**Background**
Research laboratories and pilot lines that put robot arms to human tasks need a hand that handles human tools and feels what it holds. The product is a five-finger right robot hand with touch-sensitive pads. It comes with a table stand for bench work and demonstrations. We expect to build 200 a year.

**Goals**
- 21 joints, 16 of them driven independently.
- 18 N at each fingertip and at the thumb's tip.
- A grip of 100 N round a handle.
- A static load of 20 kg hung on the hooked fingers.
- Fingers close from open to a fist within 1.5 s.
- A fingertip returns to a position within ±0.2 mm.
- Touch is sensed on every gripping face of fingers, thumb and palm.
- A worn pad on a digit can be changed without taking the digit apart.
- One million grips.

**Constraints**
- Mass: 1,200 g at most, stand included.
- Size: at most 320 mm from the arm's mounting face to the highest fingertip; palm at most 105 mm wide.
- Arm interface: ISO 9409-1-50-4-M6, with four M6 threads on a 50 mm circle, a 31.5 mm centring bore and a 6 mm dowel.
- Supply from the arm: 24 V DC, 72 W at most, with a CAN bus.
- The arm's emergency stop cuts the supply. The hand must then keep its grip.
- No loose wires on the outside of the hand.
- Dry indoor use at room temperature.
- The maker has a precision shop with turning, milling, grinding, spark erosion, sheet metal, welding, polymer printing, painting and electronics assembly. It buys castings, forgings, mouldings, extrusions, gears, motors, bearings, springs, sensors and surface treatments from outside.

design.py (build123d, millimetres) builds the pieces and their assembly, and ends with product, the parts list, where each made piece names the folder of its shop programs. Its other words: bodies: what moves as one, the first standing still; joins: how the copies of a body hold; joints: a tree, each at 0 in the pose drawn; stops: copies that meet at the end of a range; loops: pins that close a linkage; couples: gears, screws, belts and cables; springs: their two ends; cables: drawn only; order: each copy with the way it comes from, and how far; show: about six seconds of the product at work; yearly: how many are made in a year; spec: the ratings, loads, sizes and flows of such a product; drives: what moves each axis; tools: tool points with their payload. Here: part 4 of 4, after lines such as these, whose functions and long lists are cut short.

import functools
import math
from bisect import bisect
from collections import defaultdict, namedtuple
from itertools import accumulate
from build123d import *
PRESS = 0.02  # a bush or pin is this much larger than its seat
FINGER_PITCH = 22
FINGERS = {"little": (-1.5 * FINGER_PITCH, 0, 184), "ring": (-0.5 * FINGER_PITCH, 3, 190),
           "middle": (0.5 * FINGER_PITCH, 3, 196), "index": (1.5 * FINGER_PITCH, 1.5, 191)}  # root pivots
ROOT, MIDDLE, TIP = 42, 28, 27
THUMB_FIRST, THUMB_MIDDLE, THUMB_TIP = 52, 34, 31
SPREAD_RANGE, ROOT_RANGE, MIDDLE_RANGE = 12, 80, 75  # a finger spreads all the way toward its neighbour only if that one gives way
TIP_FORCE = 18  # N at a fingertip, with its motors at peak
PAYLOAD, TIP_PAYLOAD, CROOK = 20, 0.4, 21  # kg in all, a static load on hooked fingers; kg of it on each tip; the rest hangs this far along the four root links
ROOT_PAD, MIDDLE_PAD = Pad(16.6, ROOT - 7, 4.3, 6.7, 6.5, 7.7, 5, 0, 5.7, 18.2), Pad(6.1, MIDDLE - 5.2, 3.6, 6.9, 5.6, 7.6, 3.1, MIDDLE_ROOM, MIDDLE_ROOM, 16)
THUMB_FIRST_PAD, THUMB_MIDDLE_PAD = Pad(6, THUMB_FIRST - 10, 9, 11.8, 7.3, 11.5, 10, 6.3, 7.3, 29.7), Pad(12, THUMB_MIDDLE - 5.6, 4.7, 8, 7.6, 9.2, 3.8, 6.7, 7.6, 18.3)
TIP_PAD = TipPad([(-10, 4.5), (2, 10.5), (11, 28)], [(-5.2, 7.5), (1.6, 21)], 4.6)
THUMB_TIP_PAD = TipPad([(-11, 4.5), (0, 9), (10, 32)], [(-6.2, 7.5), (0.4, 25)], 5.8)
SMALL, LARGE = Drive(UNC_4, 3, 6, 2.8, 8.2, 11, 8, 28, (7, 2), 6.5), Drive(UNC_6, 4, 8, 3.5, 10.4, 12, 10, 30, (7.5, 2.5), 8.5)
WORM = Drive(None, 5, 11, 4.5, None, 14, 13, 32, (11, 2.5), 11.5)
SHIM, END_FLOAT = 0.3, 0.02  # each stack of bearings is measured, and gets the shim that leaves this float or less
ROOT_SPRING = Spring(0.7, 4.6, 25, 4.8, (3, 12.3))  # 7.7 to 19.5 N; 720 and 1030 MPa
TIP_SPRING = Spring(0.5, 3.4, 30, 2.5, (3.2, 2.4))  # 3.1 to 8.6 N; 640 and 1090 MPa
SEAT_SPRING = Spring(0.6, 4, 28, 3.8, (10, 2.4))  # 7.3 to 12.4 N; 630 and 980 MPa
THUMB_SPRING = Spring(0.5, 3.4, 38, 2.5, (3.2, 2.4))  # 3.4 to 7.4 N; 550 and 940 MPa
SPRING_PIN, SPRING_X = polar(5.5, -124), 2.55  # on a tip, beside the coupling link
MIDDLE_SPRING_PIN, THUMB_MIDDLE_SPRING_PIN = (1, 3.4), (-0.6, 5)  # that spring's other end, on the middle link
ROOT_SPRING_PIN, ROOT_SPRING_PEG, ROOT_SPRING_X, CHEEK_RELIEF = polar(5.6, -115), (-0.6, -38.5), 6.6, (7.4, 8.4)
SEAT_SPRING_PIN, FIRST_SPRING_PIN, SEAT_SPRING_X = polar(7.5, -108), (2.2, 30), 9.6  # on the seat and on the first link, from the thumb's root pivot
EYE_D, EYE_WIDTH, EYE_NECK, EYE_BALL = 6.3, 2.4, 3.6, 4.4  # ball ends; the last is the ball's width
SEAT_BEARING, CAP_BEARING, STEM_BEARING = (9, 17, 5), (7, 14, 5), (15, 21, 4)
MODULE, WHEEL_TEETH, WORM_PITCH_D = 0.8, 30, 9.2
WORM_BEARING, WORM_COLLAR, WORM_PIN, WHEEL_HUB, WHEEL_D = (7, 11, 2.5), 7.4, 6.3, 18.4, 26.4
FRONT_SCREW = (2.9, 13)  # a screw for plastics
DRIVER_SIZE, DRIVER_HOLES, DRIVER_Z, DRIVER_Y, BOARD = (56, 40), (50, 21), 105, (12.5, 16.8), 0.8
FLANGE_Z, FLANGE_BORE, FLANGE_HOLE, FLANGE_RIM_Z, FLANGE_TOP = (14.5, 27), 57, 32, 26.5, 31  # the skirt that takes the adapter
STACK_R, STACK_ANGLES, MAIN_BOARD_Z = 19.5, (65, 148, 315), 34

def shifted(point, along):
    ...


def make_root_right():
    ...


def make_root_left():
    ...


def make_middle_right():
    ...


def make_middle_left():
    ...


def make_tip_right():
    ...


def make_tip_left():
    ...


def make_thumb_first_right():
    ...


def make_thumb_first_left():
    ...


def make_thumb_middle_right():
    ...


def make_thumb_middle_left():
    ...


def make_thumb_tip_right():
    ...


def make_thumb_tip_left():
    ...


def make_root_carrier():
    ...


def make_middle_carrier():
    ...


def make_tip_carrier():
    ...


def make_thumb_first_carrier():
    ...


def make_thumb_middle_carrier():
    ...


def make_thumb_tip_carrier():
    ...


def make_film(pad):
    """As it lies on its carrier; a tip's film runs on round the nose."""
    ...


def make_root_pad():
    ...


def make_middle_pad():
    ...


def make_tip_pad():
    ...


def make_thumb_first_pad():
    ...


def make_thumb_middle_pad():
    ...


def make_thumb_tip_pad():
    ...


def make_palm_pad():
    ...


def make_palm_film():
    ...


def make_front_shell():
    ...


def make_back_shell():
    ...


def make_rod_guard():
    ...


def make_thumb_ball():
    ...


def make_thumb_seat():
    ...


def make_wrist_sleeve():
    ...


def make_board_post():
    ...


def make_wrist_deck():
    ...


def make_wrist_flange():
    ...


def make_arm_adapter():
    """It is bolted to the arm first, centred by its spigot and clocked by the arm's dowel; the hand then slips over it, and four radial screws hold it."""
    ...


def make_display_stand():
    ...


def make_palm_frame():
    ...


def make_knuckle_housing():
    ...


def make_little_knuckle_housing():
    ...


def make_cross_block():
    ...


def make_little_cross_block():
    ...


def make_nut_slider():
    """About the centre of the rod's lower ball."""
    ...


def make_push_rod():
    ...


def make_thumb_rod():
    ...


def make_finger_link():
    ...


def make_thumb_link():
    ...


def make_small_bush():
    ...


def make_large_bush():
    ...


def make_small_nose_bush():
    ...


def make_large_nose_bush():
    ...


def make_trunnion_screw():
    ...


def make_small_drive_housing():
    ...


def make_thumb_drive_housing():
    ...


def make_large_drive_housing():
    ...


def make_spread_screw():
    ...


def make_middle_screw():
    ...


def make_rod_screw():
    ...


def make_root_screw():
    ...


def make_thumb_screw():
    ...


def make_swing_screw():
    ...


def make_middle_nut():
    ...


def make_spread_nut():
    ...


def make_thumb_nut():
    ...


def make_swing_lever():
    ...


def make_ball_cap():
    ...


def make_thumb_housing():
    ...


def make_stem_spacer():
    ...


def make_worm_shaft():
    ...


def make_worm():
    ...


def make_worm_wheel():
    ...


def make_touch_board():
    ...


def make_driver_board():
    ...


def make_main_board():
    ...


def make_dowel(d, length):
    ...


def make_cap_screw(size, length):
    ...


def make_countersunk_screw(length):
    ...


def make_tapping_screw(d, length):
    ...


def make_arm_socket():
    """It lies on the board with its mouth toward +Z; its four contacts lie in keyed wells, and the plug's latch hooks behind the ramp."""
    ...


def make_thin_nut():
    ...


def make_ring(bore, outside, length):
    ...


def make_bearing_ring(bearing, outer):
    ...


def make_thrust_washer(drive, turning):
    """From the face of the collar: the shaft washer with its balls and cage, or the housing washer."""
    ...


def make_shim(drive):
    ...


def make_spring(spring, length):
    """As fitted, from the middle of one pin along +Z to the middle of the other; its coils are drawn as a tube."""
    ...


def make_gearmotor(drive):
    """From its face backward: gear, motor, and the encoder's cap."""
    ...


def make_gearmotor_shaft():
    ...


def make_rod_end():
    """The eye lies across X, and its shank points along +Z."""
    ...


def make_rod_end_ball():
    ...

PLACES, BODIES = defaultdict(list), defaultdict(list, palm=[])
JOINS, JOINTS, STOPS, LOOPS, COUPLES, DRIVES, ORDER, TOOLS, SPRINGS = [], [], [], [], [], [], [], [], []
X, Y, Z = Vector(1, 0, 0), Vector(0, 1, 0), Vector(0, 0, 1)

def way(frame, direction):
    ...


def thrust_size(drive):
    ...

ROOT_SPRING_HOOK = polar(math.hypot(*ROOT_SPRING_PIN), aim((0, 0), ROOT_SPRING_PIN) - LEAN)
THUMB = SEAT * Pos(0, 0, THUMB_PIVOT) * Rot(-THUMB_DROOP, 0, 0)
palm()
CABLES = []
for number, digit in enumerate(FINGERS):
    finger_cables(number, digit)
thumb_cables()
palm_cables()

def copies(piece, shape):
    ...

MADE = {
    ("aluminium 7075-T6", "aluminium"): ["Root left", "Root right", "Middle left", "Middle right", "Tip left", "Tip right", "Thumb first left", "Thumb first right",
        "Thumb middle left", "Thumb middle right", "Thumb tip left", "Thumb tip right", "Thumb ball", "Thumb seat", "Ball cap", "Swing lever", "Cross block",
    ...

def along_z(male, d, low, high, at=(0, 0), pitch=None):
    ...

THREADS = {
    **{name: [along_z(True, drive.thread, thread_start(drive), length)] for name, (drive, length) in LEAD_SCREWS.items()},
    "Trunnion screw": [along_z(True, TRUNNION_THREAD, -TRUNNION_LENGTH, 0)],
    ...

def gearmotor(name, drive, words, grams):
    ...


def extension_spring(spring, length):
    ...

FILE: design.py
FITTED_SPRINGS = {"Root spring": (ROOT_SPRING, math.dist(ROOT_SPRING_PEG, ROOT_SPRING_HOOK)), "Tip spring": (TIP_SPRING, math.dist(MIDDLE_SPRING_PIN, shifted(SPRING_PIN, MIDDLE))),
                  "Seat spring": (SEAT_SPRING, math.dist(SEAT_SPRING_PIN, FIRST_SPRING_PIN)), "Thumb spring": (THUMB_SPRING, math.dist(THUMB_MIDDLE_SPRING_PIN, shifted(SPRING_PIN, THUMB_MIDDLE)))}
WORM_SET = f"lapped worm gear set, module {MODULE}, {WHEEL_TEETH}:1, right hand: hardened and ground worm, throated bronze wheel"
BOUGHT = {
    **gearmotor("Small gearmotor", SMALL, "coreless DC gearmotor 8 x 28: motor 16 long, 12 V 0.6 A, 2.5 mN m/A, with 64:1 planetary gear and single-turn absolute encoder", 7.3),
    **gearmotor("Thumb gearmotor", SMALL, "coreless DC gearmotor 8 x 28: motor 16 long, 12 V 0.6 A, 2.5 mN m/A, with 100:1 planetary gear and single-turn absolute encoder", 7.3),
    **gearmotor("Large gearmotor", LARGE, "coreless DC gearmotor 10 x 30: motor 17 long, 12 V 1.5 A, 2.8 mN m/A, with 50:1 planetary gear and single-turn absolute encoder", 13),
    **gearmotor("Worm gearmotor", WORM, "coreless DC gearmotor 13 x 32: motor 18 long, 12 V 1 A, 5.7 mN m/A, with 50:1 planetary gear and single-turn absolute encoder", 23),
    "Worm": {"bought": WORM_SET, "finish": "steel", "material": "case-hardening steel 16MnCr5"}, "Worm wheel": {"bought": WORM_SET, "finish": "bronze", "material": "phosphor bronze"},
    **{f"Bearing {size} {ring}": {"bought": f"{kind} {size}", "finish": "steel", "material": "bearing steel"} for ring in ("inner", "outer") for size, kind in (
        ("7x11x2.5", "open ball bearing MR117"), ("7x14x5", "shielded ball bearing 687ZZ"), ("9x17x5", "shielded ball bearing 689ZZ"),
        ("15x21x4", "shielded ball bearing 61702ZZ"))},
    **{name: {"bought": f"shim washer {size}, from a set 0.1 to 0.5 thick in steps of {END_FLOAT}", "finish": "bronze", "material": "phosphor bronze"}
       for name, size in (*((f"Shim {d.journal}x{d.bearing}", f"{d.journal} x {d.bearing}") for d in (SMALL, LARGE, WORM)), ("Seat shim", "7 x 9"))},
    **{f"Thrust {thrust_size(drive)} {washer}": {"bought": f"grooved thrust ball bearing F{drive.journal}-{drive.bearing}M {thrust_size(drive)}", "finish": "steel", "material": "bearing steel"}
       for drive in (SMALL, LARGE, WORM) for washer in ("shaft washer", "housing washer")},
    **{name: extension_spring(*sizes) for name, sizes in FITTED_SPRINGS.items()},
    # The skin's maker cuts each film to its pad
    **{name: {"bought": "piezoresistive tactile array film, 3 x 3 cells, with six-core flexible tail for a 0.5 mm socket, 3.3 V", "finish": "#b8741a plastic", "material": "polyimide", "flexible": True} for name in PLACES if name.endswith("film")},
    **{name: {"bought": f"hardened dowel pin {name.split()[1]}, ground {PRESS} oversize", "finish": "steel", "material": "bearing steel 100Cr6"} for name in PLACES if name.startswith("Pin ")},
    **{name: {"bought": f"ISO4762 {name.split()[1]}"} for name in PLACES if name.startswith("Screw ")},
    "Rod end": {"bought": "miniature ball rod end M2, bore 2", "finish": "brass", "material": "brass", "threads": [along_z(True, 2, EYE_NECK, EYE_NECK + 4)]},
    "Rod end ball": {"bought": "miniature ball rod end M2, bore 2", "finish": "steel", "material": "steel"},
    "Stand screw": {"bought": "ISO10642 M3x6", "finish": "blackened steel"}, "Adapter screw": {"bought": "ISO10642 M3x8", "finish": "blackened steel"}, "Thin nut": {"bought": "ISO4035 M6x0.5"},
    "Front screw": {"bought": "TAPPING {}x{}".format(*FRONT_SCREW)},
    "Arm socket": {"bought": "right-angle latching socket Micro-Fit 43045-0400, four poles, 24 V 5 A", "finish": "black plastic", "grams": 0.8},
    **{name: {"bought": f"nylon spacer {size}", "finish": "white plastic", "material": "PA6"} for name, size in (("Driver spacer", "4.5 x 2.4 x 3.5"), ("Low spacer", "5 x 2.7 x 3"))},
}


def pose(root, middle, spread, opposition, swing, thumb_root, thumb_middle):
    fingers = {f"{name} {axis}": value for name, (x, _, _) in FINGERS.items() for axis, value in (("root", root), ("middle", middle), ("spread", round(spread * x / (1.5 * FINGER_PITCH), 1)))}
    return {**fingers, "thumb opposition": opposition, "thumb side swing": swing, "thumb root": thumb_root, "thumb middle": thumb_middle}


if __name__ == "__main__":
    assembly = Compound(children=[
        *copies("Root left", make_root_left()),  # Root left
        *copies("Root right", make_root_right()),  # Root right
        *copies("Middle left", make_middle_left()),  # Middle left
        *copies("Middle right", make_middle_right()),  # Middle right
        *copies("Tip left", make_tip_left()),  # Tip left
        *copies("Tip right", make_tip_right()),  # Tip right
        *copies("Thumb first left", make_thumb_first_left()),  # Thumb first left
        *copies("Thumb first right", make_thumb_first_right()),  # Thumb first right
        *copies("Thumb middle left", make_thumb_middle_left()),  # Thumb middle left
        *copies("Thumb middle right", make_thumb_middle_right()),  # Thumb middle right
        *copies("Thumb tip left", make_thumb_tip_left()),  # Thumb tip left
        *copies("Thumb tip right", make_thumb_tip_right()),  # Thumb tip right
        *copies("Thumb ball", make_thumb_ball()),  # Thumb ball
        *copies("Thumb seat", make_thumb_seat()),  # Thumb seat
        *copies("Ball cap", make_ball_cap()),  # Ball cap
        *copies("Swing lever", make_swing_lever()),  # Swing lever
        *copies("Cross block", make_cross_block()),  # Cross block
        *copies("Little cross block", make_little_cross_block()),  # Little cross block
        *copies("Knuckle housing", make_knuckle_housing()),  # Knuckle housing
        *copies("Little knuckle housing", make_little_knuckle_housing()),  # Little knuckle housing
        *copies("Small drive housing", make_small_drive_housing()),  # Small drive housing
        *copies("Thumb drive housing", make_thumb_drive_housing()),  # Thumb drive housing
        *copies("Large drive housing", make_large_drive_housing()),  # Large drive housing
        *copies("Thumb housing", make_thumb_housing()),  # Thumb housing
        *copies("Palm frame", make_palm_frame()),  # Palm frame
        *copies("Wrist deck", make_wrist_deck()),  # Wrist deck
        *copies("Wrist sleeve", make_wrist_sleeve()),  # Wrist sleeve
        *copies("Wrist flange", make_wrist_flange()),  # Wrist flange
        *copies("Arm adapter", make_arm_adapter()),  # Arm adapter
        *copies("Board post", make_board_post()),  # Board post
        *copies("Rod guard", make_rod_guard()),  # Rod guard
        *copies("Stem spacer", make_stem_spacer()),  # Stem spacer
        *copies("Root carrier", make_root_carrier()),  # Root carrier
        *copies("Middle carrier", make_middle_carrier()),  # Middle carrier
        *copies("Tip carrier", make_tip_carrier()),  # Tip carrier
        *copies("Thumb first carrier", make_thumb_first_carrier()),  # Thumb first carrier
        *copies("Thumb middle carrier", make_thumb_middle_carrier()),  # Thumb middle carrier
        *copies("Thumb tip carrier", make_thumb_tip_carrier()),  # Thumb tip carrier
        *copies("Root pad", make_root_pad()),  # Root pad
        *copies("Middle pad", make_middle_pad()),  # Middle pad
        *copies("Tip pad", make_tip_pad()),  # Tip pad
        *copies("Thumb first pad", make_thumb_first_pad()),  # Thumb first pad
        *copies("Thumb middle pad", make_thumb_middle_pad()),  # Thumb middle pad
        *copies("Thumb tip pad", make_thumb_tip_pad()),  # Thumb tip pad
        *copies("Palm pad", make_palm_pad()),  # Palm pad
        *copies("Front shell", make_front_shell()),  # Front shell
        *copies("Back shell", make_back_shell()),  # Back shell
        *copies("Display stand", make_display_stand()),  # Display stand
        *copies("Small bush", make_small_bush()),  # Small bush
        *copies("Large bush", make_large_bush()),  # Large bush
        *copies("Small nose bush", make_small_nose_bush()),  # Small nose bush
        *copies("Large nose bush", make_large_nose_bush()),  # Large nose bush
        *copies("Trunnion screw", make_trunnion_screw()),  # Trunnion screw
        *copies("Middle nut", make_middle_nut()),  # Middle nut
        *copies("Spread nut", make_spread_nut()),  # Spread nut
        *copies("Thumb nut", make_thumb_nut()),  # Thumb nut
        *copies("Nut slider", make_nut_slider()),  # Nut slider
        *copies("Worm wheel", make_worm_wheel()),  # Worm wheel
        *copies("Push rod", make_push_rod()),  # Push rod
        *copies("Thumb rod", make_thumb_rod()),  # Thumb rod
        *copies("Spread screw", make_spread_screw()),  # Spread screw
        *copies("Middle screw", make_middle_screw()),  # Middle screw
        *copies("Thumb screw", make_thumb_screw()),  # Thumb screw
        *copies("Root screw", make_root_screw()),  # Root screw
        *copies("Rod screw", make_rod_screw()),  # Rod screw
        *copies("Swing screw", make_swing_screw()),  # Swing screw
        *copies("Worm shaft", make_worm_shaft()),  # Worm shaft
        *copies("Worm", make_worm()),  # Worm
        *copies("Finger link", make_finger_link()),  # Finger link
        *copies("Thumb link", make_thumb_link()),  # Thumb link
        *copies("Touch board", make_touch_board()),  # Touch board
        *copies("Driver board", make_driver_board()),  # Driver board
        *copies("Main board", make_main_board()),  # Main board
        *copies("Root film", make_film(ROOT_PAD)),  # Root film
        *copies("Middle film", make_film(MIDDLE_PAD)),  # Middle film
        *copies("Tip film", make_film(TIP_PAD)),  # Tip film
        *copies("Thumb first film", make_film(THUMB_FIRST_PAD)),  # Thumb first film
        *copies("Thumb middle film", make_film(THUMB_MIDDLE_PAD)),  # Thumb middle film
        *copies("Thumb tip film", make_film(THUMB_TIP_PAD)),  # Thumb tip film
        *copies("Palm film", make_palm_film()),  # Palm film
        *copies("Small gearmotor", make_gearmotor(SMALL)),  # Small gearmotor
        *copies("Small gearmotor shaft", make_gearmotor_shaft()),  # Small gearmotor shaft
        *copies("Thumb gearmotor", make_gearmotor(SMALL)),  # Thumb gearmotor
        *copies("Thumb gearmotor shaft", make_gearmotor_shaft()),  # Thumb gearmotor shaft
        *copies("Large gearmotor", make_gearmotor(LARGE)),  # Large gearmotor
        *copies("Large gearmotor shaft", make_gearmotor_shaft()),  # Large gearmotor shaft
        *copies("Worm gearmotor", make_gearmotor(WORM)),  # Worm gearmotor
        *copies("Worm gearmotor shaft", make_gearmotor_shaft()),  # Worm gearmotor shaft
        *copies("Thrust 3x6x2.8 shaft washer", make_thrust_washer(SMALL, True)),  # Thrust 3x6x2.8 shaft washer
        *copies("Thrust 3x6x2.8 housing washer", make_thrust_washer(SMALL, False)),  # Thrust 3x6x2.8 housing washer
        *copies("Thrust 4x8x3.5 shaft washer", make_thrust_washer(LARGE, True)),  # Thrust 4x8x3.5 shaft washer
        *copies("Thrust 4x8x3.5 housing washer", make_thrust_washer(LARGE, False)),  # Thrust 4x8x3.5 housing washer
        *copies("Thrust 5x11x4.5 shaft washer", make_thrust_washer(WORM, True)),  # Thrust 5x11x4.5 shaft washer
        *copies("Thrust 5x11x4.5 housing washer", make_thrust_washer(WORM, False)),  # Thrust 5x11x4.5 housing washer
        *copies("Bearing 7x11x2.5 inner", make_bearing_ring(WORM_BEARING, False)),  # Bearing 7x11x2.5 inner
        *copies("Bearing 7x11x2.5 outer", make_bearing_ring(WORM_BEARING, True)),  # Bearing 7x11x2.5 outer
        *copies("Bearing 9x17x5 inner", make_bearing_ring(SEAT_BEARING, False)),  # Bearing 9x17x5 inner
        *copies("Bearing 9x17x5 outer", make_bearing_ring(SEAT_BEARING, True)),  # Bearing 9x17x5 outer
        *copies("Bearing 7x14x5 inner", make_bearing_ring(CAP_BEARING, False)),  # Bearing 7x14x5 inner
        *copies("Bearing 7x14x5 outer", make_bearing_ring(CAP_BEARING, True)),  # Bearing 7x14x5 outer
        *copies("Bearing 15x21x4 inner", make_bearing_ring(STEM_BEARING, False)),  # Bearing 15x21x4 inner
        *copies("Bearing 15x21x4 outer", make_bearing_ring(STEM_BEARING, True)),  # Bearing 15x21x4 outer
        *copies("Shim 3x6", make_shim(SMALL)),  # Shim 3x6
        *copies("Shim 4x8", make_shim(LARGE)),  # Shim 4x8
        *copies("Shim 5x11", make_shim(WORM)),  # Shim 5x11
        *copies("Seat shim", make_ring(CAP_BEARING[0] + 0.1, 9, SHIM)),  # Seat shim
        *copies("Rod end", make_rod_end()),  # Rod end
        *copies("Rod end ball", make_rod_end_ball()),  # Rod end ball
        *copies("Pin 2x5", make_dowel(2, 5)),  # Pin 2x5
        *copies("Pin 2x7", make_dowel(2, 7)),  # Pin 2x7
        *copies("Pin 2x8", make_dowel(2, 8)),  # Pin 2x8
        *copies("Pin 2x12", make_dowel(2, 12)),  # Pin 2x12
        *copies("Pin 2x14", make_dowel(2, 14)),  # Pin 2x14
        *copies("Pin 2x16", make_dowel(2, 16)),  # Pin 2x16
        *copies("Pin 2x18", make_dowel(2, 18)),  # Pin 2x18
        *copies("Pin 2x22", make_dowel(2, 22)),  # Pin 2x22
        *copies("Pin 2x24", make_dowel(2, 24)),  # Pin 2x24
        *copies("Pin 2x28", make_dowel(2, 28)),  # Pin 2x28
        *copies("Pin 3x8", make_dowel(3, 8)),  # Pin 3x8
        *copies("Pin 3x14", make_dowel(3, 14)),  # Pin 3x14
        *copies("Pin 3x18", make_dowel(3, 18)),  # Pin 3x18
        *copies("Pin 3x26", make_dowel(3, 26)),  # Pin 3x26
        *copies("Pin 3x50", make_dowel(3, 50)),  # Pin 3x50
        *copies("Root spring", make_spring(*FITTED_SPRINGS["Root spring"])),  # Root spring
        *copies("Tip spring", make_spring(*FITTED_SPRINGS["Tip spring"])),  # Tip spring
        *copies("Seat spring", make_spring(*FITTED_SPRINGS["Seat spring"])),  # Seat spring
        *copies("Thumb spring", make_spring(*FITTED_SPRINGS["Thumb spring"])),  # Thumb spring
        *copies("Screw M1.6x4", make_cap_screw(1.6, 4)),  # Screw M1.6x4
        *copies("Screw M1.6x8", make_cap_screw(1.6, 8)),  # Screw M1.6x8
        *copies("Screw M1.6x10", make_cap_screw(1.6, 10)),  # Screw M1.6x10
        *copies("Screw M1.6x12", make_cap_screw(1.6, 12)),  # Screw M1.6x12
        *copies("Screw M2x5", make_cap_screw(2, 5)),  # Screw M2x5
        *copies("Screw M2x6", make_cap_screw(2, 6)),  # Screw M2x6
        *copies("Screw M2.5x8", make_cap_screw(2.5, 8)),  # Screw M2.5x8
        *copies("Screw M2.5x10", make_cap_screw(2.5, 10)),  # Screw M2.5x10
        *copies("Screw M3x10", make_cap_screw(3, 10)),  # Screw M3x10
        *copies("Screw M3x50", make_cap_screw(3, 50)),  # Screw M3x50
        *copies("Stand screw", make_countersunk_screw(6)),  # Stand screw
        *copies("Adapter screw", make_countersunk_screw(8)),  # Adapter screw
        *copies("Screw M2x10", make_cap_screw(2, 10)),  # Screw M2x10
        *copies("Front screw", make_tapping_screw(*FRONT_SCREW)),  # Front screw
        *copies("Arm socket", make_arm_socket()),  # Arm socket
        *copies("Thin nut", make_thin_nut()),  # Thin nut
        *copies("Driver spacer", make_ring(2.4, 4.5, DRIVER_Y[1] - DRIVER_Y[0] - BOARD)),  # Driver spacer
        *copies("Low spacer", make_ring(2.7, 5, MAIN_BOARD_Z - FLANGE_TOP)),  # Low spacer
    ])

product = {
    "name": "Dexterous robot hand with tactile skin",
    "yearly": 200,
    "pieces": {**{name: {"folder": name.lower().replace(" ", "_"), "material": material, "finish": finish, **({"threads": THREADS[name]} if name in THREADS else {})}
                  for (material, finish), names in MADE.items() for name in names}, **BOUGHT},
    "bodies": dict(BODIES),
    "joins": JOINS,
    "joints": JOINTS,
    "stops": STOPS,
    "loops": LOOPS,
    "couples": COUPLES,
    "springs": SPRINGS,
    "drives": DRIVES,
    "tools": TOOLS,
    "cables": CABLES,
    "order": ORDER,
    "show": [{"move": pose(0, 0, SPREAD_RANGE, 0, 0, 0, 0), "seconds": 0.8},
             {"move": pose(0, 0, 0, 60, 15, 10, 10), "seconds": 1},
             {"move": pose(58, 40, 0, 45, 15, 42, 25), "seconds": 1.2},
             {"move": pose(0, 0, 0, 0, 0, 0, 0), "seconds": 1},
             {"move": pose(ROOT_RANGE, 70, 0, 0, 30, 20, 60), "seconds": 1.6},
             {"move": pose(0, 0, 0, 0, 0, 0, 0), "seconds": 1.6}],
    "spec": {"grams": 1200,
             "volts": 24, "watts": 72, "mates": [["Arm adapter-1", "PCD 50"]],
             "loads": [{"on": "Tip pad-3", "newtons": TIP_FORCE, "way": [0, 1, 0]}, {"on": "Thumb tip pad-1", "newtons": TIP_FORCE, "way": way(THUMB, Y)},
                       *({"on": f"Root pad-{k}", "newtons": 10 * PAYLOAD / len(FINGERS), "way": [0, 1, 0]} for k in range(1, len(FINGERS) + 1))]},
}
